Plants that fill cement, feed and fertiliser into 50 kg bags still stack many of them by hand. The work injures backs, and the line stops when people are short. Such a plant needs a four-axis palletizing robot arm, complete with its stand and a gripper for the bags.

The plant runs the robot in dust for several shifts and repairs it with its own fitters. They must be able to change a motor or a cable set without taking the arm down. Bags must stay level throughout the move. If power or air fails, neither the arm nor the bag may fall. If an axis runs past its range at full speed, the robot must stop itself, and the damage must be limited to parts that the fitters can renew.

About 200 robots are to be built a year.

| Need | Target or limit |
|---|---|
| Load on the tool face, gripper included | 180 kg |
| Reach, swing axis to tool axis | 3200 mm |
| Bag | 50 kg, about 900 × 700 × 160 mm |
| Bag centres on the pallets | 1.6 to 2.4 m from the swing axis |
| Undersides of the bags as laid | 0.15 to 1.8 m above the floor |
| Swing range | a full turn |
| Half-turn, full load at full reach | 3 s at most |
| Rate, with a half-turn each way | 240 bags an hour |
| Turn of the bag relative to the arm | ±270° |
| Tool face, shared with the plant's other tools | ISO 9409-1-160-6-M10 |
| Supplies | 400 V three-phase, air at 6 bar |
| Floor space of the stand | within a circle of 1300 mm |
| Mass of the whole robot | 2000 kg at most |

# The design

**Where the wrist has to go**

I start from the stack. The gripper holds a bag's underside 560 mm below the tool face, and I want 240 mm to carry it over bags already laid. With the wrist's pivot 300 mm above the tool face, the last layer puts that pivot 1800 + 560 + 240 + 300 = 2900 mm above the floor.

The reach divides into 350 mm from the waist axis to the shoulder, a lower arm of 1250, a forearm of 1350 and 255 at the wrist. The shoulder stands 880 mm above the base's underside. With the base on the floor, the far top corner would be 2.70 m from the shoulder, and the two links together span only 2.6 m. A pedestal of 500 mm brings that corner to 2.35 m. At the four corners of the stack the forearm then stands between 81° below level and 16° above it. Its stops are at 90° and 19°.

**Keeping weight off the arm**

A motor and reducer at the elbow are the obvious choice. They weigh 36 + 62 = 98 kg and would add 98 × 9.81 × 1.25 = 1.2 kN m at the shoulder. I put them at the shoulder instead, on a gear housing, where they turn a 520 mm crank. A drive rod takes the motion to the forearm's tail. This parallelogram must not reach a dead centre, so the crank works from 19° to 161° to the lower arm. At either end the rod's lever is 520 × sin 19° = 169 mm, and the peak torque of 13.5 kN m pulls 80 kN in the rod.

A driven wrist could keep the bag level, but it would have to hold 180 × 9.81 × 0.255 = 450 N m all the time, and a fault could tip the bag. Two more parallelograms do it without a drive. They run from the turntable through a levelling rod, a bell crank on the elbow and an upper link to the wrist.

Lower arm, forearm, drive rod, levelling rod, bell crank and wrist are A356 castings, heat-treated. The upper link is welded from 6061. The lower arm is hollow with 13 mm walls, and the forearm is a shell of 10 mm. In iron with the same walls, the forearm would weigh 7.1 / 2.7 = 2.6 times as much, and the shoulder would have to carry it. Base, turntable and crank are ductile iron, because their weight lies close to the waist and doesn't load the arm. All the castings are made in sand with cores. At 200 a year that gives closed, ribbed shapes without permanent moulds. It asks for draft, 4 mm of stock on machined faces, and tooling holes to hold the castings for milling.

**What each axis asks and gets**

*Shoulder.* Payload, wrist and forearm ask (180 + 75 + 85) × 9.81 × 1.25 = 4.2 kN m with the arm level. The arm and rods bring it to about 5.4. The reducer is rated at 5.4, so weight alone would use it up. A hydraulic counterbalance therefore pulls on the arm: 63 mm bore less a 45 mm rod is 1527 mm², which at 124 bar gives 18.9 kN, and on a 280 mm lever 5.3 kN m. Gas accumulators supply the pressure. I estimate that at most 1.2 kN m of weight is left for the drive at any angle under full load.

*Elbow.* It lifts (180 + 75) × 9.81 × 1.35 = 3.4 kN m. Crank and drive rod roughly balance the forearm's own weight. Motor and reducer are the same size as at the shoulder: 32 N m × 201 = 6.4 kN m, so the reducer sets the limit, and I rate the axis at 5.1. At 95°/s the motors turn at 3183 rpm, and they are wound for 3300.

*Waist.* I put the inertia of the loaded arm and its drive at 3700 kg m² at full reach, half of it payload. A half-turn in 3 s at 105°/s leaves 1.286 s for each ramp, which asks 3700 × 1.83 / 1.286 = 5.3 kN m. The axis may give 8. A 28 N m motor drives through a 22-tooth pinion, a 114-tooth wheel and a hollow 36:1 reducer, 186.5:1 in all. The hollow centre lets the cables rise on the axis.

*Flange.* A 7 N m motor on an 81:1 reducer turns it at 300°/s. Two air grooves in a sealed journal and a slip ring replace hoses and leads that would wind up over ±350°.

**Pivots in dust**

Eight passive pivots are built alike: two tapered roller bearings 32010 between lip seals, on a 50 mm pin of 42CrMo4. A shim under the end keeper sets the preload. The forearm overhangs the lower arm on a hollow 100 mm shaft in two bearings 32020. Pins, sleeves and keepers are turned, and the pedestal, brackets and guards are laser-cut.

**Running past the end**

A rubber buffer's force rises as it gives, so at 105 kN it would need 2 × 1.4 / 105 = 27 mm to take 1.4 kJ. At the elbow's stop, 185 mm from the axis, that is 8°, and I expect two links to meet after about 6.5°. Shoulder, crank and elbow end on aluminium cups instead, 40 mm across with 4 mm walls. I expect one to fold at about 105 kN over 16 mm, which takes 1.7 kJ. The loaded arm brings about 1.4.

The waist turns more than once round, so a fixed stop won't do. A lug pushes a trailing dog along a bar, and the dog folds a crush tube. The loaded arm brings ½ × 3700 × 1.83² = 6.2 kJ. A 70 mm tube would take just that, 127 kN × 49 mm = 6.2 kJ, and hardly folds further. The tubes are therefore 84 mm long, to fold 59 mm and take 127 × 59 = 7.5 kJ, which costs 2° of swing at each end. Cups and tubes are then renewed.

**Holding the bag without air**

Each jaw has five tines that reach 140 mm under the bag. A clamp held by air pressure alone would drop the bag when a hose bursts. Here a 63 mm cylinder works a toggle, and with the jaw shut its knee lies 7.6° past centre. The bag's weight then presses the piston onto its end cap. Sprung pads hold the bag down from above.

**Cables, assembly and repair**

The body's harness twists over 715 mm at the waist, so 183° is 256° per metre. A loop behind the connector plate and split glands let fitters renew it with the robot standing. The forearm's harness plugs in near the top of the lower arm.

Assembly starts with the anchored pedestal. The turntable, waist reducer and base are joined on the bench and go on next. Then come the lower arm with its reducer and counterbalance, the elbow drive, the harness, the forearm, the wrist, the levelling links and the gripper. Each motor comes out along its shaft after four screws. The brakes are in the motors, so the arm must be slung before a shoulder or elbow motor is taken off. A sling can't keep the lower arm from rising, though: without payload it weighs 5.4 − 2.2 = 3.2 kN m, and the counterbalance pulls with 5.3. Before the shoulder's motor comes off, the oil must therefore be let out through the coupling on the counterbalance's head, which leaves the sling only the arm's weight, with the gripper on 3.2 + 100 × 9.81 × 1.25 / 1000 = 4.4 kN m.

**Check against the brief**

- Load, 180 kg: met for the drives by the torques above; the castings are to be tested under load. Gripper and bag take about 150 kg.
- Reach, 3200 mm: met, 3202.5 mm. The links add up to 3205, but the elbow stops 5° short of straight, which costs 2.5. With 250 mm at the wrist the reach would be missed by as much. The 255 mm give 3200.2 even if the elbow halts 2° before its stop.
- Bag: met. There are 744 mm between the side plates.
- Stack, 1.6 to 2.4 m out and 0.15 to 1.8 m high: met at all four corners.
- Swing, a full turn: met, 366°.
- Half-turn in 3 s: met by calculation, with 5.3 of 8 kN m.
- 240 bags an hour: to be tested. The waist motor bears 28 N m for 40% of the time. Two ramps of 1.286 s then allow a half-turn every 6.4 s, about 280 bags an hour.
- Turn of the bag, ±270°: met, ±350°.
- Tool face: met, six M10 on 160 mm with a 100 mm pilot.
- Supplies: met for the air, at 6 bar. The 400 V motors need a separate cabinet with servo drives and 24 V, which this design doesn't cover.
- Floor space: met, 1174 mm across the floor plate's corners.
- Mass, 2000 kg: met on my budget of 1580 kg, a bag included. The castings may bring it nearer 1770, so it is to be weighed.
- Level bags: met by the links.
- Power or air lost: the toggles hold the bag. The brakes are to be tested; the elbow's must hold 3400 / 201 = 17 N m at the motor.
- Overrun: not met yet if the drive keeps pushing, otherwise to be tested. The folding forces are calculated only, and with the drive cut off. If the elbow's still pushes with 13.5 kN m, it adds 13.5 / 0.185 × 0.016 = 1.2 kJ, and 1.4 + 1.2 = 2.6 kJ is more than a cup's 1.7. At the shoulder's and crank's cups, 268 mm from the axis, 1.4 + 0.8 = 2.2 kJ is too much as well. Before release the cups must be made to take more, or a limit switch must cut the drive ahead of the stop; neither is in the model yet. The flange has no end stop, but nothing in it winds up.
- Repair standing: met, with the arm slung for two of the motors, and the counterbalance emptied for the shoulder's.
- Dust: to be tested.
- Several shifts: not shown. The life of reducers, pivots and castings at 240 bags an hour has yet to be worked out.

One weakness remains in use. The tines sink 78 mm as they open, so the arm must rise meanwhile, and a bag laid beside another still drops about 240 mm. Weak sacks may split. This stays open until the buyer says what drop his sacks bear; for weak ones the gripper needs a fork that draws out level on the bag's free side.

design.py (build123d, millimetres) builds the pieces and their assembly, and ends with product, the parts list, where each made piece names the folder of its shop programs. Its other words: bodies: what moves as one, the first standing still; joins: how the copies of a body hold; joints: a tree, each at 0 in the pose drawn; stops: copies that meet at the end of a range; loops: pins that close a linkage; couples: gears, screws, belts and cables; followers: pushed along until they touch; springs: their two ends; order: each copy with the way it comes from, and how far; show: about six seconds of the product at work; stands: false if it is held, hung or bolted down; mounted: what a wall, door or bench holds; pushed: stays until it is moved on; yearly: how many are made in a year; spec: the ratings, loads, sizes and flows of such a product; drives: what moves each axis; tools: tool points with their payload; harnesses: wires and cables with their ends, holds and runs, cut to length. Part 1 of 6:

FILE: design.py
"""Four-axis bag palletizing robot, 180 kg at 3200 mm, on its pedestal, with a jaw gripper."""
import functools
import math
from bisect import bisect
from collections import namedtuple
from contextlib import contextmanager
from itertools import accumulate

from build123d import *


# ---------------------------------------------------------------- skeleton
PEDESTAL_H = 500
BASE_H = 285  # to the turntable's lower edge
SHOULDER_OUT, SHOULDER_UP = 350, 880  # from the waist axis and the base's underside
LOWER_ARM_L, FOREARM_L = 1250, 1350
WRIST_OUT, WRIST_DOWN = 255, 300
CRANK_L, TAIL_RISE = 520, 14  # the tail stands 14 degrees above the forearm's line
REAR_LEVER_L, REAR_LEVER_RISE = 340, 144  # lower levelling loop
FRONT_LEVER_L, FRONT_LEVER_RISE = 195, 58  # upper levelling loop
BALANCE_R, BALANCE_LAG = 305, 75  # the counterbalance's pin on the lower arm
HORN_BACK, HORN_UP = 620, 140  # its pivot on the turntable

ARM_RISE, FOREARM_RISE, FLANGE_TURN = 82, -25, 48
CRANK_RISE = FOREARM_RISE + 180 - TAIL_RISE
# The elbow's range is the crank's angle behind the lower arm: buffers at the elbow keep it clear of both dead centres of their parallelogram.
# Buffers on the turntable end the rise of the arm, and that of the crank, which keeps the levelling links clear of theirs.
ELBOW_TRAVEL, ARM_TRAVEL, CRANK_TRAVEL = (19, 161), (0, 129), (76, 185)
WAIST_TRAVEL, FLANGE_TRAVEL = 183, 350

# Mastering: on each axis a dial gauge pushes the pin of a cartridge into a notch. It is deepest with waist and flange at zero, the arm upright and the forearm level.
ARM_ZERO, CRANK_ZERO = 90, 180 - TAIL_RISE
GAUGE_REACH, GAUGE_GAP, NOTCH_PIN_D, NOTCH_PIN_Z = 68, 2, 12, (-16, 34)

# Places across the arm, along the shoulder's axis
FAR_CHEEK, NEAR_CHEEK = (-90, -68), (240, 270)
SHOULDER_GEAR_X, ELBOW_GEAR_X = -200, 262  # the reducers' mounting faces
CRANK_EYE, LOWER_FORK = (50, 165), (10, 204)
TAIL_EYE, UPPER_FORK = (-15, 100), (-55, 139)
NOSE_EYE, WRIST_FORK = (-105, 105), (-190, 189)
LEVEL_FOOT, LEVEL_HEAD, LEVEL_LUG = (300, 370), (280, 350), (235, 296)
LINK_EYE, WRIST_HORN = (128, 190), (72, 124)
BELL_HUB, BELL_FRONT, BELL_REAR = (188, 268), (194, 246), (215, 276)
BALANCE_X = -145

# Passive pivots: two tapered roller bearings 32010 and two lip seals on a pin between two keepers
PIN_D, KEEPER_D, KEEPER_T = 50, 96, 10
FORK_PIN_L, WRIST_PIN_L = 195, 380  # from keeper to keeper
PIVOT_CUP_D, PIVOT_BEARING_W, PIVOT_SEAL_W, PIVOT_SHOULDER_D = 80, 20, 8, 70
ELBOW_CUP_D = 150
PIVOT_SEAT_D, ELBOW_SEAT_D = PIVOT_CUP_D - 0.05, ELBOW_CUP_D - 0.08  # R7: the cups go in chilled, and stay tight in aluminium that runs 25 K warm
PIN_PRESS = 0.07  # an overhung pin is pressed into its boss, and a screw draws its collar onto the boss's face
SPACER_D, EYE_GAP, SHIM_T = 62, 4, 1  # the shim at the pin's end is chosen to set the bearings' preload
# In a fork the far keeper is screwed to its ear and dowelled to the pin. The near one stands 1 mm off the other ear and bears on its sleeve alone.
KEEPER_CIRCLE, KEEPER_SCREWS, KEEPER_DOWEL = 76, 4, [(18.5, 0)]

# Cycloidal reducers, from the case's mounting face toward the motor
Reducer = namedtuple("Reducer", "flange_d flange_t case_d case_z circle screws screw carrier_d carrier_z pilot_d pilot_h out_circle out_screws out_screw module sun planet pins teeth_z motor_z")
MAIN_GEAR = Reducer(420, 30, 360, (-80, 43), 390, 24, 12, 290, -90, 120, 6, 220, 12, 16, 2, 18, 72, 50, (44, 64), 148)
WRIST_GEAR = Reducer(190, 18, 150, (-36, 29), 170, 12, 8, 120, -43, 40, 4, 72, 6, 10, 1.5, 18, 36, 40, (30, 42), 102)
WAIST_FLANGE_D, WAIST_CASE_D, WAIST_CARRIER_D, WAIST_HOLLOW_D = 570, 500, 400, 138
WAIST_CIRCLE, WAIST_SCREWS, WAIST_OUT_CIRCLE, WAIST_OUT_SCREWS = 535, 24, 330, 12
WAIST_GEAR_UP, WAIST_FLANGE_Z, WAIST_CASE_Z, WAIST_TEETH_Z = 180, (95, 125), (15, 143), (152, 180)
WAIST_MODULE, WAIST_PINION_TEETH, WAIST_WHEEL_TEETH, WAIST_PINS = 3, 22, 114, 36
WAIST_CENTRES, WAIST_MOTOR_BEARING = WAIST_MODULE * (WAIST_PINION_TEETH + WAIST_WHEEL_TEETH) / 2, 145

# Servo motors: square, corner cut, pilot and bolt circle to IEC 60072, shaft, key, where stator, brake and resolver end, and the cap over the shaft
Motor = namedtuple("Motor", "side corner flange_t pilot_d circle screw screw_l shaft_d shaft_l key_w key_h shaft_screw stator_z brake_z end_z cap_h")
MAIN_MOTOR = Motor(260, 70, 20, 250, 300, 16, 45, 32, 58, 10, 8, 8, 240, 310, 350, 30)
WAIST_MOTOR = Motor(192, 58, 16, 180, 215, 12, 30, 32, 58, 10, 8, 8, 215, 275, 315, 3)
WRIST_MOTOR = Motor(140, 37, 12, 130, 165, 10, 30, 19, 35, 6, 6, 6, 120, 170, 198, 24)

STOCK = 4  # on machined faces of castings
TOOLING_D, TOOLING_HEAD_D = 8, (11.5, 18)  # holes by which castings are screwed to their fixtures for milling; those into closed rooms are plugged
DRAFT = 1.5
CLAMP_SCREWS, CLAMP_H = (-27, 27), 48  # cable clamps
PORT_D, PORT_BOSS_D = 84, 120  # cable ports
GLAND_D, GLAND_T, GLAND_L, GLAND_CIRCLE = 114, 6, 18, 100  # split glands, screwed over the ports
# Shoulder, crank and elbow end on aluminium crush cups with polyurethane faces. A cup bears the drive's peak torque, and folds at about 105 kN over 16 mm at most: 1.7 kJ.
# The loaded arm and its rotor bring 1.4 kJ at full speed, and stop within 3.7 degrees (6 at the elbow), before two links meet. The cup is then renewed
CRUSH_CUP_D, CRUSH_CUP_WALL, CRUSH_CUP_L, BUFFER_T = 40, 4, 28, 4
BUFFER_L = CRUSH_CUP_L + BUFFER_T
LEAD_IN = 0.8
SQUEEZE = 0.15  # of a seal's section
FIT = 0.04  # the play of a locating fit
SLIP = 0.1  # the play of a bar that slides through several blocks, and what seats too large to hone get besides

# ---------------------------------------------------------------- features
WAYS = {"+X": (1, 0, 0), "-X": (-1, 0, 0), "+Y": (0, 1, 0), "-Y": (0, -1, 0), "+Z": (0, 0, 1), "-Z": (0, 0, -1)}
G14, G38, G12 = 13.16, 16.66, 20.96  # pipe threads G1/4, G3/8 and G1/2
PITCH = {3: 0.5, 4: 0.7, 5: 0.8, 6: 1, 8: 1.25, 10: 1.5, 12: 1.75, 16: 2, 20: 2.5, 24: 3, G14: 1.337, G38: 1.337, G12: 1.814}
TAP_DRILL = {3: 2.5, 4: 3.3, 5: 4.2, 6: 5, 8: 6.8, 10: 8.5, 12: 10.2, 16: 14, 20: 17.5, 24: 21, G14: 11.8, G12: 19}
CLEAR = {3: 3.4, 4: 4.5, 5: 5.5, 6: 6.6, 8: 9, 10: 11, 12: 13.5, 16: 17.5, 24: 25}
WASHER_T = {12: 2.5, 16: 3, 24: 4}
UP = (Align.CENTER, Align.CENTER, Align.MIN)
CENTRE = [(0, 0)]
Cut = namedtuple("Cut", "kind spots d depth extra")
Round = namedtuple("Round", "outer inner cuts fillets", defaults=([], [], []))  # a turned piece: fillets are (r, z, radius) at the feet of shoulders
Plate = namedtuple("Plate", "outline span holes cuts", defaults=([], []))  # a cut plate: holes are (d, points)
Block = namedtuple("Block", "xs ys zs cuts")  # a length of flat bar


def polar(r, angle):
    return r * math.cos(math.radians(angle)), r * math.sin(math.radians(angle))


def bearing_of(start, finish):
    return math.degrees(math.atan2(finish[1] - start[1], finish[0] - start[0]))


def circle_of(d, count, start=0.0, about=(0, 0)):
    return [(about[0] + u, about[1] + v) for u, v in (polar(d / 2, start + 360 * k / count) for k in range(count))]


def grid(us, vs):
    return [(u, v) for u in us for v in vs]


def shifted(points, by):
    return [(x + by[0], y + by[1]) for x, y in points]


def up(z):
    return Pos(0, 0, z)


def down(z):
    return Pos(0, 0, z) * Rot(180, 0, 0)


def on(way, level, points=CENTRE):
    """Spots on the face at this level that looks this way; points are the other two coordinates, in the order x, y, z."""
    k = "XYZ".index(way[1])
    return [(Vector(*p[:k], level, *p[k:]), Vector(WAYS[way])) for p in points]


def around(r, z, angles):
    """Spots on a cylinder about Z."""
    return [(Vector(*polar(r, a), z), Vector(*polar(1, a), 0)) for a in angles]


def across(frame, points=CENTRE):
    """Spots on the XY plane of a frame."""
    return [((frame * Pos(*p)).position, Plane(frame).z_dir) for p in points]


def raised(spots, by):
    return [(at + way * by, way) for at, way in spots]


def flank(bearing, out, root, level):
    """The frame on a cast flank that looks toward bearing and stands so far out at its root: X runs level, Y up the draft from this level."""
    return Rot(0, 0, bearing) * Pos(out, 0, root) * Rot(0, -DRAFT, 0) * Plane.YZ.location * Pos(0, level - root)


def faced(spots, d, hole=0, height=STOCK + 1):
    """A round machined face; hole: what is open in its middle."""
    return Cut("face", spots, d, height, hole)


def seat(spots, d, depth, hole=0):
    """A finished bore with a lead-in; hole: what is open before it is cut."""
    return Cut("seat", spots, d, depth, hole)


def bored(spots, d, depth):
    """A finished bore that lies too deep for a lead-in."""
    return Cut("bore", spots, d, depth, 0)


def spigot(spots, d, depth, outside):
    """A finished pilot, and the shoulder round it as far as outside."""
    return Cut("spigot", spots, d, depth, outside)


def pocket(spots, d, depth, hole=0):
    return Cut("pocket", spots, d, depth, hole)


def drilled(spots, d, depth):
    return Cut("drill", spots, d, depth, 0)


def sunk_tooling(spots, depth, head_d, head_depth):
    """Tooling holes in a face that is milled: a larger drill sinks the screws' heads below the cut."""
    return [drilled(spots, TOOLING_D, depth), Cut("drill", spots, head_d, head_depth, 0.3 * head_d)]


def reamed(spots, d, depth):
    return Cut("ream", spots, d, depth, 0)


def tapped(spots, d, depth):
    return Cut("tap", spots, d, depth, depth + 3 * PITCH[d])


def sunk(spots, d):
    """The countersink for an ISO 10642 screw."""
    return Cut("sink", spots, 2.24 * d, 1.12 * d, 0)


def notched(spots, size=2):
    """A conical mastering notch."""
    return [drilled(spots, 2, 1.5 * size), sunk(spots, size)]


def gland_holes(port, depth=13):
    """The threads round a cable port; its frame's Z looks out."""
    return tapped(across(port, circle_of(GLAND_CIRCLE, 4, 45)), 6, depth)


def half_section(profile):
    return Face(Wire.make_polygon([(r, 0, z) for r, z in profile]))


def turned(profile, at=(0, 0)):
    return Pos(*at) * Solid.revolve(half_section(profile), 360, Axis.Z)


def steps(z, *lengths, edge=LEAD_IN, inside=False):
    """The outline (r, z) of a turned piece from z upward through (diameter, to z) pairs; edges that lead in are chamfered, those of grooves are not."""
    way, points = -1 if inside else 1, []
    size = [-1e9, *(way * d for d, _ in lengths), -1e9]
    groove = [0 < k < len(size) - 1 and size[k] < min(size[k - 1], size[k + 1]) for k in range(len(size))]
    for k, (d, top) in enumerate(lengths, 1):
        low, high = (edge * (size[k] > size[n] and not groove[n]) for n in (k - 1, k + 1))
        points += [(d / 2 - way * low, z)] * bool(low) + [(d / 2, z + low), (d / 2, top - high)] + [(d / 2 - way * high, top)] * bool(high)
        z = top
    return points


def lathe_section(shape):
    section = half_section(shape.outer + (shape.inner[::-1] or [(0, shape.outer[-1][1]), (0, shape.outer[0][1])]))
    for r, z, radius in shape.fillets:
        section = section.fillet_2d(radius, section.vertices().sort_by_distance((r, 0, z))[:1])
    return section


def rod(d, z0, z1, at=(0, 0), bore=0):
    return turned([(bore / 2, z0), (d / 2, z0), (d / 2, z1), (bore / 2, z1)], at)


def brick(xs, ys, zs):
    return Solid.make_box(xs[1] - xs[0], ys[1] - ys[0], zs[1] - zs[0], Plane((xs[0], ys[0], zs[0])))


def prism(points, z0, z1, at=Plane.XY):
    return at * Solid.extrude(Face(Wire.make_polygon([(x, y, z0) for x, y in points])), (0, 0, z1 - z0))


def boss(d, root, tip, at=(0, 0), edge=0):
    """A cast boss along Z with draft, d across at its tip."""
    r, way = d / 2, math.copysign(1, tip - root)
    shape = turned([(0, root), (r + abs(tip - root) * math.tan(math.radians(DRAFT)), root), (r, tip), (0, tip)], at)
    return shape.fillet(edge, [shape.edges().filter_by(GeomType.CIRCLE).sort_by(Axis((0, 0, 0), (0, 0, way)))[-1]]) if edge else shape


def eye(d, span, parting, at=(0, 0)):
    """A cast eye with stock on both faces and draft both ways from the parting."""
    z0, z1 = span[0] - STOCK, span[1] + STOCK
    return turned([(0, z0), (d / 2, z0), (d / 2 + max(parting - z0, z1 - parting) * math.tan(math.radians(DRAFT)), parting), (d / 2, z1), (0, z1)], at)


def relieved_core(at, span):
    """The core of a long pin boss: wider than the pin between its two seats."""
    z0, z1 = span
    return turned([(0, z0 - 30), (16, z0 - 30), (16, z0 + 34), (22, z0 + 42), (22, z1 - 42), (16, z1 - 34), (16, z1 + 30), (0, z1 + 30)], at)


def wrap(circles, z=0.0, inset=0.0):
    """The outline that runs anticlockwise round circles (x, y, r); a negative r is a hollow."""
    rings = [(Vector(x, y, z), r - inset) for x, y, r in circles]
    normals = []
    for (a, ra), (b, rb) in zip(rings, rings[1:] + rings[:1]):
        normals.append(math.degrees(math.atan2((b - a).Y, (b - a).X) - math.acos((ra - rb) / (b - a).length)))
    edges = []
    for k, (c, r) in enumerate(rings):
        sweep = (normals[k] - normals[k - 1]) % 360 - 360 * (r < 0)
        arc = [c + Vector(*polar(r, normals[k - 1] + sweep * t)) for t in (0, 0.5, 1)]
        ahead, r_ahead = rings[(k + 1) % len(rings)]
        edges += [Edge.make_three_point_arc(*arc), Edge.make_line(arc[2], ahead + Vector(*polar(r_ahead, normals[k])))]
    return Wire(edges)


def slab(circles, root, tip, edge=0, draft=DRAFT, at=Plane.XY):
    """A cast outline drawn from root to tip with draft, its far edge rounded."""
    shape = Solid.make_loft([wrap(circles, root), wrap(circles, tip, abs(tip - root) * math.tan(math.radians(draft)))], ruled=True)
    return at * (shape.fillet(edge, [e for e in shape.edges() if abs(e.center().Z - tip) < 0.01]) if edge else shape)


def cushion(circles, z0, parting, z1, edge, at=Plane.XY):
    """A cast outline with draft both ways from the parting and both edges rounded."""
    shape = Solid.make_loft([wrap(circles, z, abs(z - parting) * math.tan(math.radians(DRAFT))) for z in (z0, parting, z1)], ruled=True)
    return at * shape.fillet(edge, [e for e in shape.edges() if min(abs(e.center().Z - z) for z in (z0, z1)) < 0.01])


def corners(points):
    """The circles that round the corners (x, y, r) of an anticlockwise polygon."""
    circles = []
    for k, (x, y, r) in enumerate(points):
        back, ahead = ((Vector(p[:2]) - Vector(x, y)).normalized() for p in (points[k - 1], points[(k + 1) % len(points)]))
        centre = Vector(x, y) + (back + ahead) * (r / abs(ahead.cross(back).Z))
        circles.append((centre.X, centre.Y, math.copysign(r, ahead.cross(back).Z)))
    return circles


def oblong(x0, x1, y0, y1, r):
    return [(x0 + r, y0 + r, r), (x1 - r, y0 + r, r), (x1 - r, y1 - r, r), (x0 + r, y1 - r, r)]


def cutters(cut):
    """What one machined feature takes away, at each of its spots."""
    r, z = cut.d / 2, -cut.depth
    core = TAP_DRILL.get(cut.d, 0) / 2
    profile = {
        "face": [(r, 0), (r, -z), (0, -z)],
        "seat": [(r + LEAD_IN, 0), (r, -LEAD_IN), (r, z), (0, z)],
        "tap": [(r, 0), (r, z), (core, z), (core, -cut.extra), (0, -cut.extra)],
        "sink": [(r, 0), (0, z)],
        "drill": [(r, 0), (r, z), (0, z - cut.extra)],
    }.get(cut.kind, [(r, 0), (r, z), (0, z)])
    tool = turned([(r - LEAD_IN, 0), (cut.extra / 2, 0), (cut.extra / 2, z), (r, z), (r, -LEAD_IN)] if cut.kind == "spigot" else [(0, 0), *profile])
    return [Plane(origin=point, z_dir=way) * tool for point, way in cut.spots]


def machine(cuts):
    if cuts:
        add([tool for cut in cuts for tool in cutters(cut)], mode=Mode.SUBTRACT)


def gear_outline(module, teeth, backlash, z=0.0, turn=0.0):
    """Involute teeth of 20 degrees, the first centred on X."""
    pitch_r = module * teeth / 2
    base_r, tip_r, root_r = pitch_r * math.cos(math.radians(20)), pitch_r + module, pitch_r - 1.25 * module
    unroll = lambda r: math.tan(math.acos(min(base_r / r, 1))) - math.acos(min(base_r / r, 1))
    half = lambda r: math.degrees((math.pi * module / 2 - backlash) / (2 * pitch_r) + unroll(pitch_r) - unroll(r))
    spot = lambda k, r, side: Vector(*polar(r, turn + 360 * k / teeth + side * half(r)), z)
    low, edges = max(base_r, root_r), []
    for k in range(teeth):
        for side in (-1, 1):
            edges.append(Edge.make_three_point_arc(*(spot(k, r, side) for r in (low, (low + tip_r) / 2, tip_r))))
            edges += [Edge.make_line(spot(k, root_r, side), spot(k, low, side))] if low > root_r else []
        edges += [Edge.make_line(spot(k, tip_r, -1), spot(k, tip_r, 1)), Edge.make_line(spot(k, root_r, 1), spot(k + 1, root_r, -1))]
    return Face(Wire(edges))


# ---------------------------------------------------------------- lofted bodies
def oval(x, y0, y1, z0, z1, n, mid, slope):
    """The outline across X at x, widest at height mid; n is 2 for an ellipse and 6 for nearly square."""
    y, half, edges = (y0 + y1) / 2, (y1 - y0) / 2, []
    for high in (z1 - mid, z0 - mid):
        lean = slope * abs(high)
        turns = [k * math.pi / 400 for k in range(401)]
        rise = [abs(math.sin(t)) ** (2 / n) if 0 < k < 400 else 0 for k, t in enumerate(turns)]
        fine = [Vector(x, y + (half - lean * r) * math.copysign(abs(math.cos(t)) ** (2 / n), math.cos(t)), mid + high * r) for t, r in zip(turns, rise)]
        run = [0, *accumulate((b - a).length for a, b in zip(fine, fine[1:]))]
        spots = [(bisect(run, s := run[-1] * k / 12) - 1, s) for k in range(1, 12)]
        points = [fine[0], *(fine[i] + (fine[i + 1] - fine[i]) * ((s - run[i]) / (run[i + 1] - run[i])) for i, s in spots), fine[-1]]
        ways = [Vector(0, -lean, way * high).normalized() * (run[-1] / 12) for way in (1, -1)]
        edges.append(Edge.make_spline(points, ways, parameters=list(range(13)), scale=False))
    return Wire(edges)


def boxy(x, y0, y1, z0, z1, r, mid, slope):
    """The outline across X at x: flat sides, edges of radius r, and flanks crowned for draft from height mid."""
    r, low, high = min(r, 0.25 * (y1 - y0)), slope * (mid - z0), slope * (z1 - mid)
    return Plane.YZ * wrap(corners([(y0 + low, z0, r), (y1 - low, z0, r), (y1, mid, 100), (y1 - high, z1, r), (y0 + high, z1, r), (y0, mid, 100)]), x)


def even(rows, count):
    """Rows at even steps, on curves that pass through the given ones and never overshoot them."""
    steps = [math.hypot(b[0] - a[0], max(abs(v - u) for u, v in zip(a[1:5], b[1:5]))) for a, b in zip(rows, rows[1:])]
    rates = [[(v - u) / h for u, v in zip(a, b)] for a, b, h in zip(rows, rows[1:], steps)]
    slopes = [rates[0], *([2 * p * q / (p + q) if p * q > 0 else 0 for p, q in zip(a, b)] for a, b in zip(rates, rates[1:])), rates[-1]]
    out = []
    for i in range(count):
        s, k = i * sum(steps) / (count - 1), 0
        while k < len(steps) - 1 and s > steps[k]:
            s, k = s - steps[k], k + 1
        t, h = s / steps[k], steps[k]
        out.append([(1 + 2 * t) * (1 - t) ** 2 * a + t * (1 - t) ** 2 * h * p + t * t * (3 - 2 * t) * b + t * t * (t - 1) * h * q for a, b, p, q in zip(rows[k], rows[k + 1], slopes[k], slopes[k + 1])])
    return out


def neighbours(rows):
    return [(rows[max(k - 1, 0)], rows[min(k + 1, len(rows) - 1)]) for k in range(len(rows))]


def barrel_end(row, depth):
    """Rows that close an end as a barrel about Z."""
    x, y0, y1, *rest = row
    return [(x + depth * (1 - math.sqrt(1 - f * f)), (y0 + y1) / 2 - f * (y1 - y0) / 2, (y0 + y1) / 2 + f * (y1 - y0) / 2, *rest) for f in (0.3, 0.42, 0.55, 0.7, 0.82, 0.92, 0.98, 1)]


def body(rows, parting, wall=0, ends=None, section=boxy, count=16):
    """A smooth solid along X through rows (x, y0, y1, z0, z1, edge radius or an oval's n); with wall, the room inside it; ends: the radii of two barrel ends."""
    if wall:
        rows = [(r[0], *(r[i] + wall * math.hypot(1, (b[i] - a[i]) / (b[0] - a[0])) * (1 if i % 2 else -1) for i in range(1, 5)), r[5] - wall * (section is boxy)) for r, (a, b) in zip(rows, neighbours(rows))]
    if ends:
        first, last = (rows[0][0] + wall, *rows[0][1:]), (rows[-1][0] - wall, *rows[-1][1:])
        rows, count = [*barrel_end(first, ends[0] - wall), *rows[1:-1], *barrel_end(last, wall - ends[1])[::-1]], 44
    rows, slope = even(rows, count), math.tan(math.radians(DRAFT))
    steep = [min(math.hypot(1, max(abs(b[1] - a[1]), abs(b[2] - a[2])) / (b[0] - a[0])), 2.6) for a, b in neighbours(rows)]
    shape = Solid.make_loft([section(*r, parting, slope * s) for r, s in zip(rows, steep)])
    for x, way in ((rows[0][0], 1), (rows[-1][0], -1)) if ends and not wall else ():
        shape -= prism([(x + way * (0.5 + slope * abs(z)), parting + z) for z in (-250, 0, 250)] + [(x - way * 9, parting + z) for z in (250, -250)], -400, 400, Plane.XZ)
    return shape


# ---------------------------------------------------------------- base
FOOT_CORNER_R, FOOT_T, FOOT_SEAT_Z = 475, 24, 22
FOOT_OUTLINE = corners([(*polar(FOOT_CORNER_R + 8, a + 90 * k), 90) for k in range(4) for a in (34, 56)])
FOOT_BOLTS = [polar(425, a + 90 * k) for k in range(4) for a in (37, 53)]
FOOT_DOWELS, DIAMOND_SHANK_D = [polar(420, 135), polar(420, 315)], 12
BASE_INSIDE = [(0, 150), (88, 150), (92, 156), (300, 156), (320, 150), (331, 132), (341, -STOCK)]  # the deck is 24 thick, and haunched into the wall
BASE_OUTSIDE = [(0, -STOCK), (390, -STOCK), (390, FOOT_T), (353, FOOT_T), (331, 272), (325, 280), (319, 280), (316, 190), (306, 180), (228, 180), (220, 185 + STOCK), (0, 185 + STOCK)]
FOOT_BLEND_R = 34
DECK_UNDER, DECK_TOP, CABLE_TUBE_D = 158, 185, 112
STOP_BEARING, STOP_R, STOP_BOSS_H, STOP_EARS, STOP_EAR_H = -123, 392, 235, (194, 240), 306
STOP_BAR_D, STOP_BAR_Z, STOP_LUG_R = 36, 37, 395
STOP_NICHES = FOOT_BOLTS[4:6]
GAUGE_BEARING, GAUGE_R, GAUGE_BOSS_H, GAUGE_TOP, GAUGE_Z = 0, 376, 190, 268, 294
BOX_HALF, BOX_H, BOX_BACK, BOX_WALL = 200, 176, 450, 20  # connector box
BOX_SCREWS = grid((-190, 0, 190), (12, 166))
BOX_WINDOW = oblong(BOX_WALL - BOX_HALF, BOX_HALF - BOX_WALL, BOX_WALL + 2, BOX_H - BOX_WALL - 2, 12)
# A web under the deck carries the harness's gland and an earth screw; both face the connector box's window
BASE_WEB_Y, BASE_PORT_Z, BASE_EARTH_AT = (106, 124), 82, (-76, 120)
BASE_WEB = corners([(-66, 18, 40), (66, 18, 40), (66, 170, 2), (-112, 170, 2)])
BASE_PORT = Pos(0, BASE_WEB_Y[1], BASE_PORT_Z) * Rot(-90, 0, 0)
TROUGH_DRAINS = around(340, 187, (40, 140, 185))  # what gets in under the turntable runs out over the deck
# The waist's grease goes in at the top of the gear chamber, and leaves through the carrier and the deck
GREASE_DRAIN_R, GREASE_DRAIN_BEARING, GREASE_DRAIN_D = 188, 165, 10
GREASE_DRAIN_AT, GREASE_OUTLET = polar(GREASE_DRAIN_R, GREASE_DRAIN_BEARING), around(341, 168, [GREASE_DRAIN_BEARING])
BASE_TOOLING = circle_of(560, 8, 22.5)
STOP_AT = Rot(0, 0, STOP_BEARING) * Pos(STOP_R, 0, STOP_BOSS_H)
GAUGE_AT, STOP_GUARD_AT = flank(GAUGE_BEARING, GAUGE_R, GAUGE_BOSS_H - 10, GAUGE_Z), flank(STOP_BEARING - 90, STOP_EARS[1], -STOCK, STOP_BOSS_H) * Pos(STOP_R, 0)
RAIL_SCREWS, STOP_BAR_SCREWS, STOP_GUARD_SCREWS, GAUGE_SCREWS = grid([-10], (-90, 90)), grid([0], (-210, 210)), [(-13, 9), (3, 9)], grid((-26, 26), (-82, -42))


def seen_from(place, points):
    return [tuple((place * Pos(*p)).position)[:2] for p in points]


BASE_CUTS = [
    faced(on("-Z", 0), 2 * FOOT_CORNER_R + 50, hole=660),
    faced(on("-Z", DECK_UNDER, circle_of(WAIST_OUT_CIRCLE, WAIST_OUT_SCREWS)), 32, height=3),
    drilled(on("+Z", WAIST_GEAR_UP, BASE_TOOLING), TOOLING_D, 28),
    reamed(on("-Z", 0, FOOT_DOWELS), 20, FOOT_T + 2),
    faced(on("+Z", DECK_TOP), 460, hole=100),
    seat(on("+Z", DECK_TOP), WAIST_CARRIER_D + SLIP, DECK_TOP - WAIST_GEAR_UP, hole=100),
    seat(on("+Z", WAIST_GEAR_UP), CABLE_TUBE_D, 32, hole=100),
    drilled(on("+Z", WAIST_GEAR_UP, circle_of(WAIST_OUT_CIRCLE, WAIST_OUT_SCREWS)), CLEAR[16], 26),
    faced(on("+Z", FOOT_SEAT_Z, [at for at in FOOT_BOLTS if at not in STOP_NICHES]), 50, height=3),
    faced(on("+Z", FOOT_SEAT_Z, STOP_NICHES), 46, height=3),
    drilled(on("+Z", FOOT_SEAT_Z, FOOT_BOLTS), CLEAR[24], FOOT_T),
    tapped(on("+Z", STOP_EAR_H, seen_from(STOP_AT, STOP_BAR_SCREWS)), 8, 20),
    drilled([spot for side in (-1, 1) for spot in across(STOP_AT * Pos(0, side * STOP_EARS[1], STOP_BAR_Z) * Rot(-90 * side, 0, 0))], STOP_BAR_D, 50),
    tapped(across(STOP_AT, RAIL_SCREWS), 6, 18),
    tapped(across(STOP_GUARD_AT, STOP_GUARD_SCREWS), 6, 14),
    tapped(across(GAUGE_AT, GAUGE_SCREWS), 8, 18),
    tapped(on("+Y", BOX_BACK, BOX_SCREWS), 6, 15),
    gland_holes(BASE_PORT),
    tapped(on("+Y", BASE_WEB_Y[1], [BASE_EARTH_AT]), 8, 21),
    drilled(TROUGH_DRAINS, 12, 38),
    drilled(on("+Z", WAIST_GEAR_UP, [GREASE_DRAIN_AT]), GREASE_DRAIN_D, 12),
    tapped(GREASE_OUTLET, G14, 13),
    Cut("drill", GREASE_OUTLET, TAP_DRILL[G14], 159, 0.3 * TAP_DRILL[G14]),
]


def stop_niche(bolt, r, top, floor):
    """A spanner reaches this foot bolt from outside."""
    return slab([(*bolt, r), (*shifted([polar(90, STOP_BEARING)], bolt)[0], r)], top, floor)


@functools.cache
def base_casting():
    section = half_section(BASE_OUTSIDE)
    with BuildPart() as stop_boss:
        add(slab(oblong(200, 432, -STOP_EARS[1], STOP_EARS[1], 30), -STOCK, STOP_EAR_H, edge=4))
        add(prism([(-STOP_EARS[0], STOP_BOSS_H), (STOP_EARS[0], STOP_BOSS_H), (STOP_EARS[0] + 2, 320), (-STOP_EARS[0] - 2, 320)], 150, 500, Plane.YZ), mode=Mode.SUBTRACT)
        add(turned([(0, 170), (323, 170), (323, STOP_BOSS_H), (STOP_LUG_R + 5, STOP_BOSS_H), (STOP_LUG_R + 7, 320), (0, 320)]), mode=Mode.SUBTRACT)
    with BuildPart() as casting:
        add(Rot(0, 0, STOP_BEARING) * stop_boss.part)
        add([stop_niche(bolt, 32, STOP_BOSS_H + 1, FOOT_T) for bolt in STOP_NICHES], mode=Mode.SUBTRACT)
        add(slab(FOOT_OUTLINE, -STOCK, FOOT_T, edge=6))
        revolve(section.fillet_2d(FOOT_BLEND_R, section.vertices().filter_by_position(Axis.Z, FOOT_T, FOOT_T).sort_by(Axis.X)[:1]), Axis.Z)
        add(Rot(0, 0, GAUGE_BEARING) * slab(oblong(322, 404, -62, 62, 16), -STOCK, GAUGE_BOSS_H, edge=4))
        add(Rot(0, 0, GAUGE_BEARING) * slab(oblong(320, GAUGE_R, -47, 47, 8), GAUGE_BOSS_H - 10, GAUGE_TOP, edge=3))
        add(prism([(-BOX_HALF - 5, -STOCK), (BOX_HALF + 5, -STOCK), (BOX_HALF, BOX_H), (-BOX_HALF, BOX_H)], -BOX_BACK, -250, Plane.XZ))
    return casting.part


@functools.cache
def base_core():
    with BuildPart() as core:
        add(Rot(0, 0, STOP_BEARING) * slab(oblong(240, 422, 10 - STOP_EARS[1], STOP_EARS[1] - 10, 20), -30, STOP_BOSS_H - 20, edge=10))
        add([turned([(0, -STOCK), (355, -STOCK), (335, 230), (0, 230)]), *(stop_niche(bolt, 41, STOP_BOSS_H, -STOCK) for bolt in STOP_NICHES)], mode=Mode.SUBTRACT)
        revolve(half_section([*BASE_INSIDE, (341, -30), (0, -30)]), Axis.Z)
        add(rod(100, 100, 220))
        extrude(Plane.XZ.offset(-200) * Face(wrap(BOX_WINDOW)), amount=BOX_BACK - 170, dir=(0, 1, 0))
        add(slab(BASE_WEB, -BASE_WEB_Y[1], -BASE_WEB_Y[0], draft=0, at=Plane.XZ) - BASE_PORT * rod(PORT_D, -20, 2), mode=Mode.SUBTRACT)
    return core.part


def make_base():
    with BuildPart() as base:
        add(base_casting())
        add(base_core(), mode=Mode.SUBTRACT)
        machine(BASE_CUTS)
    return base.part


# ---------------------------------------------------------------- turntable
RING_R, RING_H, FLOOR_Z, PAD_Z = 330, 90, (88, 102), 120
BARREL_R, BARREL_WALL, CHEEK_BORE_D = 318, 14, 440
AXIS_2 = (-SHOULDER_OUT, SHOULDER_UP - BASE_H)  # y and z on the turntable
HORN_EYE = (HORN_BACK, AXIS_2[1] + HORN_UP)
HORN_FACE, BALANCE_PIN_D = (-103, 34), 40
CHEEK_TOOLING, FLOOR_TOOLING = [*circle_of(380, 12, 0, AXIS_2), *((285 + 55 * k, 200 + 66 * k) for k in range(4))], [polar(301, a) for a in (*range(56, 77, 4), 104, 108, 112, 172, 176, 180)]
HORN_OUTLINE = [(125, 116, 24), (308, 96, 14), (520, 420, 40), (*HORN_EYE, 56), (340, 590, -120)]
HORN_RECESS = corners([(215, 170, 14), (300, 170, 14), (490, 410, 14), (510, 500, 10), (455, 440, 60)])
NECK_ROWS = [(80, -322, 322, -322, 322, 2), (125, -318, 362, -306, 322, 2.3), (205, -300, 446, -230, 304, 2.9), (300, -250, 536, -116, 276, 3.8), (390, -120, 574, -84, 260, 4.5), (470, 60, 580, -78, 252, 4.5)]
UPRIGHT = Plane(origin=(0, 0, 0), x_dir=(0, 0, 1), z_dir=(1, 0, 0))
NOTCH = [(38, AXIS_2[1] + 108, 58), (150, AXIS_2[1] + 95, 45), (196, AXIS_2[1] + 225, 38), (224, AXIS_2[1] + 380, 10), (-18, AXIS_2[1] + 380, 10)]  # x and z
HOUSING_CIRCLE, HOUSING_SCREWS = 536, 24
BUFFER_R, ARM_STOP_LEAD, ARM_BOSS = 268, 113, (-344, -167)
STOP_PIN_HALF, STOP_PIN_H, STOP_GAP, BUFFER_LUG_HALF, BUFFER_LUG_T = 30, 48, 1, 28, 50
ARM_STOP_X, CRANK_STOP_X = -173, 179  # the faces on which the stop pins stand
BUFFER_H = STOP_PIN_H - CRUSH_CUP_D / 2


def on_barrel(r, rise):
    """y and z of a point at radius r from the shoulder's axis."""
    return AXIS_2[0] - polar(r, rise)[0], AXIS_2[1] + polar(r, rise)[1]


def lug_places(rises, x):
    """The middles of the two lugs that end a stop pin's travel at these rises: X looks outward, Z away from the cheek."""
    behind = STOP_PIN_HALF + STOP_GAP + BUFFER_L + BUFFER_LUG_T / 2
    return [Plane((x + BUFFER_H, *AXIS_2), (0, *polar(1, 180 - rise)), (-1, 0, 0)).location * Pos(BUFFER_R, way * behind) for rise, way in zip(rises, (-1, 1))]


def buffer_lugs():
    """They are cast on the cheeks; the crank's also reach out to the barrel's wall."""
    lugs = []
    for place, cheek_x in zip(SHOULDER_LUGS + CRANK_LUGS, (FAR_CHEEK[0], FAR_CHEEK[0], NEAR_CHEEK[0], NEAR_CHEEK[0])):
        root = cheek_x + 10 - place.position.X
        wide, thick = (half + root * math.tan(math.radians(DRAFT)) for half in (BUFFER_LUG_HALF, BUFFER_LUG_T / 2))
        lugs.append(place * slab(oblong(-wide, wide, -thick, thick, 8), -root, CRUSH_CUP_D / 2 + 1))
    return lugs


SHOULDER_LUGS, CRANK_LUGS = lug_places([rise - ARM_STOP_LEAD for rise in ARM_TRAVEL], ARM_STOP_X), lug_places(CRANK_TRAVEL, CRANK_STOP_X)
SHOULDER_BUFFERS, CRANK_BUFFERS = ([place * flank(bearing, BUFFER_LUG_T / 2, 0, 0) for place, bearing in zip(lugs, (90, -90))] for lugs in (SHOULDER_LUGS, CRANK_LUGS))
LEVEL_PIVOT = on_barrel(REAR_LEVER_L, REAR_LEVER_RISE)
WAIST_MOTOR_AT = polar(WAIST_CENTRES, WAIST_MOTOR_BEARING)
WAIST_PLUGS = [(150, 120), (90, 200)]
TWIST_CLAMP_X, TWIST_CLAMP_Z, BRANCH_CLAMP_AT = -30, 580, (-165, 470)  # the harness twists on the waist's axis, from the base up to the first of these clamps
ARM_GAUGE_R, ARM_GAUGE_RISE, CRANK_GAUGE_R = 226, 112, 302
CRANK_GAUGE_X = CRANK_STOP_X + NOTCH_PIN_Z[1] + GAUGE_GAP + GAUGE_REACH
ARM_GAUGE, CRANK_GAUGE = on_barrel(ARM_GAUGE_R, ARM_GAUGE_RISE), on_barrel(CRANK_GAUGE_R, CRANK_ZERO)
RING_LAND_D, RING_LAND_H = 652, 18  # machined, so that the mastering pin stands 4 clear of it all round
WAIST_NOTCH = around(RING_LAND_D / 2, GAUGE_Z - BASE_H - 1, [GAUGE_BEARING])
CARRIER_FACE_X, CHEEK_SEAT_X, CARRIER_DOWEL = SHOULDER_GEAR_X - MAIN_GEAR.carrier_z, FAR_CHEEK[1] - 2, [(MAIN_GEAR.out_circle / 2, 0)]
CARRIER_PIN_D, CARRIER_PIN_L, CARRIER_PIN_RELIEF = 16, 32, [(6, 0), (0, 10), (-6, 0), (0, -10)]  # a diamond pin with lands of 2.5
CHEEK_RING = circle_of(MAIN_GEAR.out_circle, MAIN_GEAR.out_screws, 15, AXIS_2)
CHEEK_CONE = [(0, CARRIER_FACE_X - STOCK), (148, CARRIER_FACE_X - STOCK), (153, CARRIER_FACE_X + 1), (236, FAR_CHEEK[0]), (236, FAR_CHEEK[1]), (0, FAR_CHEEK[1])]
# Three M16 take swivel hoist rings: with the arm drawn back the robot hangs between them on a three-leg sling
LIFTING_HOLES = on("-X", FAR_CHEEK[0], [on_barrel(280, 58)]) + on("+X", 30, [(545, 610)]) + across(CRANK_LUGS[0] * flank(0, BUFFER_LUG_HALF, 0, 0), [(-3, 0)])
STOP_LUG, STOP_LUG_Z = corners([(280, -50, 2), (326, -50, 6), (360, -20, 6), (STOP_LUG_R, -20, 3), (STOP_LUG_R, 20, 3), (360, 20, 6), (326, 50, 6), (280, 50, 2)]), (22, 78)
LUG_FLOOR_X = LEVEL_LUG[1] - 44  # of the bore for the levelling rod's pin
COLLAR_D, KEEL_Z, HORN_WINGS = 146, 225, [(-125, 95), (125, 95), (125, 112), (25, 250), (-25, 250), (-125, 112)]
CONDUIT_FOOT, CONDUIT_CLAMP_H, CONDUIT_CLAMP_SCREWS = on_barrel(225, -90), 84, (-45, 45)
CONDUIT_SCREWS = [(CONDUIT_FOOT[0] + y, CONDUIT_FOOT[1]) for y in CONDUIT_CLAMP_SCREWS]
NECK_PORT, NECK_PORT_X = (-70, 375), (240, 268)  # behind the motor guard
NECK_GLAND = Plane.YZ.location * Pos(*NECK_PORT, NECK_PORT_X[1])
# A web takes the far cheek down to the floor, and a bulkhead closes the neck to a box
NECK_WEBS = [((-93, FAR_CHEEK[1]), (-600, -25), (90, 470)), ((228, 330), (-174, 10), (310, 452)), ((-330, 330), (-90, -72), (90, 296))]
WEB_WINDOW = (-220, 170)
CHEEK_RIB, CHEEK_RIB_Y = [(-150, 95), (60, 95), (60, 296), (0, 560), (-50, 630), (-88, 630), (-88, 440), (-150, 296)], (-76, -56)  # x and z; it stiffens the far cheek's open edge
RANGE_HOLES_Z, RANGE_HOLES = 30, [STOP_BEARING + 10 * k for k in range(-17, 18)]  # for the cams of a zone switch
TURNTABLE_CUTS = [
    faced(on("-Z", 20), 590, hole=485),
    spigot(on("-Z", 0), RING_LAND_D, RING_LAND_H, 2 * RING_R + 24),
    seat(on("-Z", 20), WAIST_CASE_D + SLIP, 20, hole=490),
    tapped(on("-Z", 20, circle_of(WAIST_CIRCLE, WAIST_SCREWS)), 12, 28),
    faced(on("-Z", 80), 200, hole=110),
    seat(on("-Z", 80), 165.02, 18, hole=118),  # H7: the centre bearing is tight on its gear, and slides in here
    pocket(on("-Z", 98), 152, 2, hole=118),
    faced(on("+Z", PAD_Z, [WAIST_MOTOR_AT]), 240, hole=70),
    seat(on("+Z", PAD_Z, [WAIST_MOTOR_AT]), WAIST_MOTOR.pilot_d, 5, hole=80),
    seat(on("-Z", 100), 130, 14, hole=118),
    tapped(on("+Z", PAD_Z, circle_of(WAIST_MOTOR.circle, 4, 45, WAIST_MOTOR_AT)), 12, 17),
    faced(on("-X", CARRIER_FACE_X, [AXIS_2]), 310),
    seat(on("-X", CARRIER_FACE_X, [AXIS_2]), MAIN_GEAR.pilot_d, MAIN_GEAR.pilot_h + 1),
    faced(on("+X", CHEEK_SEAT_X, CHEEK_RING), 32, height=3),
    drilled(on("-X", CARRIER_FACE_X, CHEEK_RING), CLEAR[16], 44),
    reamed(on("-X", CARRIER_FACE_X, [on_barrel(*CARRIER_DOWEL[0])]), CARRIER_PIN_D, 44),
    tapped(on("-X", FAR_CHEEK[0] - 4, [ARM_GAUGE]), 10, 30),
    tapped([spot for frame in SHOULDER_BUFFERS + CRANK_BUFFERS for spot in across(frame)], 8, 15),
    tapped(LIFTING_HOLES[:2], 16, 28),
    tapped(LIFTING_HOLES[2:], 16, 24),
    *[cut for way, x in zip(("-X", "+X"), HORN_FACE) for cut in (faced(on(way, x, [HORN_EYE]), 100, hole=30), seat(on(way, x, [HORN_EYE]), BALANCE_PIN_D, 44, hole=32))],
    drilled(on("-X", FAR_CHEEK[0] - 12, CHEEK_TOOLING[:12]), TOOLING_D, 36),
    drilled(on("-X", -12, CHEEK_TOOLING[12:]), TOOLING_D, 26),
    drilled(on("+Z", FLOOR_Z[1], FLOOR_TOOLING), TOOLING_D, 82),
    drilled(on("-Z", FLOOR_Z[0], [polar(301, -90)]), 10, 16),  # drains the box
    drilled(around(COLLAR_D / 2, PAD_Z, [0]), 10, 16),  # drains the collar
    tapped(on("+Z", FLOOR_Z[1], WAIST_PLUGS), G14, 17),
    tapped(on("+X", TWIST_CLAMP_X, grid(CLAMP_SCREWS, [TWIST_CLAMP_Z])), 6, 18),
    tapped(on("+X", FAR_CHEEK[1], CONDUIT_SCREWS + shifted(grid(CLAMP_SCREWS, [0]), BRANCH_CLAMP_AT)), 6, 19),
    faced(on("+X", NEAR_CHEEK[1], [AXIS_2]), 578, hole=420),
    seat(on("+X", NEAR_CHEEK[1], [AXIS_2]), CHEEK_BORE_D + SLIP, 10, hole=430),
    tapped(on("+X", NEAR_CHEEK[1], circle_of(HOUSING_CIRCLE, HOUSING_SCREWS, 7.5, AXIS_2)), 12, 34),
    faced(on("+X", CRANK_GAUGE_X, [CRANK_GAUGE]), 30, height=3),
    tapped(on("+X", CRANK_GAUGE_X, [CRANK_GAUGE]), 10, 24),
    drilled(on("+X", CRANK_GAUGE_X, [CRANK_GAUGE]), CLEAR[6], 50),
    *notched(WAIST_NOTCH, 4),
    tapped(around(RING_R, RANGE_HOLES_Z, RANGE_HOLES), 10, 17),
    faced(on("+X", NECK_PORT_X[1], [NECK_PORT]), PORT_BOSS_D - 2, hole=70),
    seat(on("+X", NECK_PORT_X[1], [NECK_PORT]), PORT_D, 20, hole=76),
    gland_holes(NECK_GLAND),
    faced(on("+X", LEVEL_LUG[1], [LEVEL_PIVOT]), 104),
    seat(on("+X", LEVEL_LUG[1], [LEVEL_PIVOT]), PIN_D, LEVEL_LUG[1] - LUG_FLOOR_X),
    drilled(on("-X", LEVEL_LUG[0], [LEVEL_PIVOT]), CLEAR[12], 19),
    sunk(on("-X", LEVEL_LUG[0], [LEVEL_PIVOT]), 12),
]

@functools.cache
def turntable_casting():
    with BuildPart() as casting:
        revolve(half_section([(0, 0), (RING_R, 0), (RING_R, RING_H), (RING_R - 4, RING_H + 8), (RING_R - 14, FLOOR_Z[1]), (0, FLOOR_Z[1])]), Axis.Z)
        barrel = turned([(0, FAR_CHEEK[0]), (BARREL_R - 9, FAR_CHEEK[0]), (BARREL_R - 2, FAR_CHEEK[0] + 7), (BARREL_R, 0), (BARREL_R - 5, NEAR_CHEEK[1] - 3), (0, NEAR_CHEEK[1] - 3)], AXIS_2)
        add(Plane.YZ * barrel.fillet(12, barrel.edges().filter_by(GeomType.CIRCLE).sort_by(Axis.Z)[-1:]))
        add(brick((-100, 100), (-500, -200), (AXIS_2[1] + BARREL_R - 5, 1000)), mode=Mode.SUBTRACT)  # a flat to stand on for milling
        add(UPRIGHT * body(NECK_ROWS, 0, section=oval, count=6))
        add(Plane.YZ * boss(570, NEAR_CHEEK[0], NEAR_CHEEK[1] + STOCK, AXIS_2))
        add(Plane.YZ * turned(CHEEK_CONE, AXIS_2))
        add(Plane.YZ * boss(20, NEAR_CHEEK[0] + 5, CRANK_GAUGE_X + 2, CRANK_GAUGE))
    return casting.part


@functools.cache
def turntable_fittings():
    """What stands in the open back of the turntable: motor pad, tube boss, the keel and collar that tie the horn to the bulkhead, the wings that spread its pull
    over the reducer's screws, the cheek's rib, the clamp's lug, the horn with its foot, cable port and levelling lug."""
    horn = cushion(HORN_OUTLINE, -30, 0, 30, 8) - slab(HORN_RECESS, 32, 12, 5) - slab(HORN_RECESS, -32, -12, 5) + eye(84, HORN_FACE, 0, HORN_EYE)
    return [rod(238, FLOOR_Z[0] + 2, PAD_Z + STOCK, WAIST_MOTOR_AT), rod(200, FLOOR_Z[0] + 2, FLOOR_Z[1] + 10),
            rod(COLLAR_D, FLOOR_Z[1], KEEL_Z) + brick((-24, 24), (0, 215), (FLOOR_Z[1], KEEL_Z)) + brick((-60, 60), (-80, -40), (FLOOR_Z[1], KEEL_Z)), prism(HORN_WINGS, -266, -246, Plane.XZ),
            prism(CHEEK_RIB, -CHEEK_RIB_Y[1], -CHEEK_RIB_Y[0], Plane.XZ),
            slab(corners([(-46, TWIST_CLAMP_Z - 40, 1), (38, TWIST_CLAMP_Z - 16, 6), (38, TWIST_CLAMP_Z + 16, 6), (-46, TWIST_CLAMP_Z + 40, 1)]), TWIST_CLAMP_X - 14, TWIST_CLAMP_X, draft=0, at=Plane.YZ),
            Plane.YZ * horn,
            slab(oblong(-56, 56, 70, 314, 24), FLOOR_Z[0] + 4, PAD_Z - 2),
            Plane.YZ * rod(PORT_BOSS_D - 6, NECK_PORT_X[0], NECK_PORT_X[1] + STOCK, NECK_PORT, bore=76),
            Plane.YZ * (boss(98, LEVEL_LUG[0], LEVEL_LUG[1] + STOCK, LEVEL_PIVOT) - boss(40, LEVEL_LUG[1] + 9, LUG_FLOOR_X + STOCK, LEVEL_PIVOT))]


@functools.cache
def turntable_cores():
    with BuildPart() as room:
        add(Plane.YZ * rod(2 * (BARREL_R - BARREL_WALL - 2), FAR_CHEEK[1], NEAR_CHEEK[0], AXIS_2))
        add(UPRIGHT * body(NECK_ROWS, 0, 13, section=oval, count=6) & brick((-400, 400), (-700, 400), (FLOOR_Z[1], 440)))
        add(Plane.YZ * rod(CHEEK_BORE_D - 10, 200, NEAR_CHEEK[1] + 28, AXIS_2))
        extrude(Plane.XZ.offset(-30) * Face(wrap(NOTCH)), amount=730, dir=(0, -1, 0))
        add(prism([(-25, FLOOR_Z[1]), (345, FLOOR_Z[1]), (345, 470), (-30, 470), (-95, 380), (-95, 300)], -345, 200, Plane.YZ))  # open back
        add([brick((TWIST_CLAMP_X, LEVEL_LUG[0]), (y, 30), (z, 1000)) for y, z in ((-200, 350), (-380, AXIS_2[1]))])  # the way of the crank, and of its reducer when they are put in
        for web in NECK_WEBS:
            add(brick(*web), mode=Mode.SUBTRACT)
        add([Plane.YZ * rod(90, 200, 300, NECK_PORT), Plane.YZ * rod(90, -110, -50, WEB_WINDOW)])
    with BuildPart() as chamber:
        revolve(half_section([(0, -30), (317, -30), (317, 80), (309, FLOOR_Z[0]), (292, FLOOR_Z[0]), (285, 80), (285, 20 - STOCK), (245, 20 - STOCK), (245, 82), (239, FLOOR_Z[0]),
                              (102, FLOOR_Z[0]), (95, 80 - STOCK), (59, 80 - STOCK), (59, KEEL_Z + 10), (0, KEEL_Z + 10)]), Axis.Z)
        add(rod(80, 60, PAD_Z + 10, WAIST_MOTOR_AT))
    return room.part, chamber.part, Plane.YZ * relieved_core(HORN_EYE, HORN_FACE)


@functools.cache
def raw_turntable():
    room, *others = turntable_cores()
    with BuildPart() as turntable:
        add(turntable_casting())
        add(room, mode=Mode.SUBTRACT)
        for fitting in turntable_fittings():
            add(fitting)
        for core in others:
            add(core, mode=Mode.SUBTRACT)
        add(Rot(0, 0, STOP_BEARING + 180) * (slab(STOP_LUG, *STOP_LUG_Z, draft=0) + brick((280, 318), (-48, 48), (STOP_LUG_Z[1], RING_H))))
        add(buffer_lugs())
    return turntable.part


def make_turntable():
    with BuildPart() as turntable:
        add(raw_turntable())
        machine(TURNTABLE_CUTS)
    return turntable.part


# ---------------------------------------------------------------- gear housing: Z is the shoulder's axis
HOUSING_R, HOUSING_STEP_R, HOUSING_FLANGE_X, HOUSING_STEP_X = 285, 215, 290, 350
ELBOW_MOTOR_X = ELBOW_GEAR_X + MAIN_GEAR.motor_z
HOUSING_PLUGS = (135, 225)  # grease ports
GUARD_SCREWS = [polar(HOUSING_CIRCLE / 2, a) for a in (-52.5, -127.5)]
HOUSING_RING, HOUSING_SEAT_X, CASE_SEAT_X = circle_of(HOUSING_CIRCLE, HOUSING_SCREWS, 7.5), HOUSING_FLANGE_X - 2, HOUSING_STEP_X - 15
HOUSING_SEATS = [p for p in HOUSING_RING if all(math.dist(p, (-y, -z)) > 1 for y, z in GUARD_SCREWS)]
CASE_RING = circle_of(MAIN_GEAR.circle, MAIN_GEAR.screws, 7.5)
CARRIER_RING = circle_of(MAIN_GEAR.out_circle, MAIN_GEAR.out_screws, 15)
MAIN_MOTOR_RING = circle_of(MAIN_MOTOR.circle, 4, 45)
HOUSING_TOOLING = circle_of(HOUSING_CIRCLE, 6)
HOUSING_CUTS = [
    *sunk_tooling(on("-Z", NEAR_CHEEK[1] - STOCK, HOUSING_TOOLING), 26, TOOLING_HEAD_D[1], 10),
    faced(on("-Z", ELBOW_GEAR_X), CHEEK_BORE_D + 16, hole=340),
    spigot(on("-Z", ELBOW_GEAR_X), CHEEK_BORE_D - FIT, NEAR_CHEEK[1] - ELBOW_GEAR_X, 2 * HOUSING_R + 8),
    seat(on("-Z", ELBOW_GEAR_X), MAIN_GEAR.case_d, 46, hole=346),
    faced(on("+Z", ELBOW_MOTOR_X), 370, hole=200),
    seat(on("+Z", ELBOW_MOTOR_X), MAIN_MOTOR.pilot_d, 5, hole=226),
    tapped(on("+Z", ELBOW_MOTOR_X, MAIN_MOTOR_RING), 16, 32),
    tapped(around(HOUSING_STEP_R + 1, 326, HOUSING_PLUGS), G14, 14),
    drilled(around(HOUSING_STEP_R + 1, 326, HOUSING_PLUGS), 7, 52),
    pocket(on("+Z", HOUSING_STEP_X + 1, CASE_RING), 25, HOUSING_STEP_X + 1 - CASE_SEAT_X),
    drilled(on("+Z", CASE_SEAT_X, CASE_RING), CLEAR[12], 75),
    faced(on("+Z", HOUSING_SEAT_X, HOUSING_SEATS), 25, height=2.5),
    drilled(on("+Z", HOUSING_FLANGE_X, HOUSING_RING), CLEAR[12], 25),
]


@functools.cache
def housing_casting():
    with BuildPart() as casting:
        add(boss(2 * HOUSING_R, NEAR_CHEEK[1] - STOCK, HOUSING_FLANGE_X, edge=4))
        add(boss(2 * HOUSING_STEP_R, HOUSING_FLANGE_X - 5, HOUSING_STEP_X, edge=7))
        add(slab(oblong(-138, 138, -138, 138, 34), HOUSING_STEP_X - 5, ELBOW_MOTOR_X + STOCK))
        fillet([e for e in casting.edges() if abs(e.center().Z - HOUSING_FLANGE_X) < 0.01 and e.radius < HOUSING_STEP_R + 10], 16)
        add(boss(CHEEK_BORE_D + 2 * STOCK, NEAR_CHEEK[1], ELBOW_GEAR_X - STOCK))
    return casting.part


def housing_core():
    return turned([(0, 230), (175, 230), (173, 322), (163, 332), (124, 336), (113, 348), (113, 440), (0, 440)])


def make_gear_housing():
    with BuildPart() as housing:
        add(housing_casting())
        add(housing_core(), mode=Mode.SUBTRACT)
        machine(HOUSING_CUTS)
    return housing.part


# ---------------------------------------------------------------- links: X along the link, Y toward its front or underside, Z along the shoulder's axis
def eye_cuts(at, span, d):
    """Both faces and both bearing seats of a pivot's eye."""
    depth = PIVOT_BEARING_W + PIVOT_SEAL_W
    return [cut for way, z in zip(("-Z", "+Z"), span) for cut in (faced(on(way, z, at), d, hole=PIVOT_SHOULDER_D), seat(on(way, z, at), PIVOT_SEAT_D, depth, hole=PIVOT_SHOULDER_D))]


def eye_core(at, span, d=PIVOT_SHOULDER_D):
    return rod(d, span[0] - 30, span[1] + 30, at)


ARM_PARTING, ARM_WALL = -320, 13
ARM_ROWS = [(-250, -250, 250, -440, -262, 30), (10, -250, 250, -452, -262, 30), (300, -204, 240, -486, -262, 30), (620, -182, 202, -505, -250, 30),
            (900, -172, 174, -470, -234, 30), (1100, -162, 162, -408, -222, 28), (1240, -156, 156, -366, -216, 26), (1406, -156, 156, -362, -216, 26)]
ARM_ENDS = (250, 156)
ARM_TOP = (LOWER_ARM_L, 0)
ARM_HUB_D, ARM_WELL_D, ARM_HEAD, ARM_HEAD_D = 432, 376, (-372, -200), 216
SHOULDER_MOTOR_X = SHOULDER_GEAR_X - MAIN_GEAR.motor_z
ARM_PLUGS, STOP_BOSS_D, STOP_SPIGOT_D, STOP_SPIGOT_H = (-135, -36), 76, 40, 16
BALANCE_PIN_AT, ARM_STOP_AT = polar(BALANCE_R, -BALANCE_LAG), polar(BUFFER_R, ARM_STOP_LEAD)
ARM_NOTCH_AT, ARM_NOTCH_X = polar(ARM_GAUGE_R, ARM_ZERO - ARM_GAUGE_RISE), FAR_CHEEK[1] - GAUGE_REACH - GAUGE_GAP - NOTCH_PIN_Z[1]
HOOD_HALF, HOOD_RIDGE, HOOD_SLOPES = 82, (640, -150), (32, 50)  # a wedge: the conduit enters its lower slope
HOOD_FACE = Pos(HOOD_RIDGE[0], 0, HOOD_RIDGE[1]) * Rot(0, -HOOD_SLOPES[0], 0)
HOOD_PORT, HOOD_PLUG = HOOD_FACE * Pos(-68, 0), across(HOOD_FACE, [(-144, 0)])
ARM_PORT, ARM_SOCKET = ((400, 0), -504), ((960, 0), -480)  # on the outer side: a cable port, and the socket for the forearm's harness
ARM_GLAND = Pos(*ARM_PORT[0]) * down(ARM_PORT[1])
POWER_SOCKET_SCREWS = grid((-51.5, 51.5), (-16, 16))  # housing 16B
# Between arm and forearm a lug carries two buffers, and a horn of the forearm meets each
ELBOW_STOP_R, ELBOW_STOP_X, ELBOW_LUG, ELBOW_LUG_X = 185, -192, (190, 226), (-245, -172)
ELBOW_BUFFERS = [Pos(*ARM_TOP) * flank(a + 90 * side, 0, ELBOW_LUG_X[0], ELBOW_STOP_X) * Pos(-side * ELBOW_STOP_R, 0) for a, side in zip(ELBOW_LUG, (-1, 1))]
ARM_SIDES = {300: (-486, -262), 560: (-504, -253), 820: (-484, -239)}  # the levels of both walls at the tooling holes
ARM_TOOLING, LUG_TOOLING = grid(ARM_SIDES, (-125, 125)), [(10, -263), (1422, -95)]
ARM_HOLES = [spot for at in ARM_TOOLING for way, x in zip(("-Z", "+Z"), ARM_SIDES[at[0]]) for spot in on(way, x, [at])]
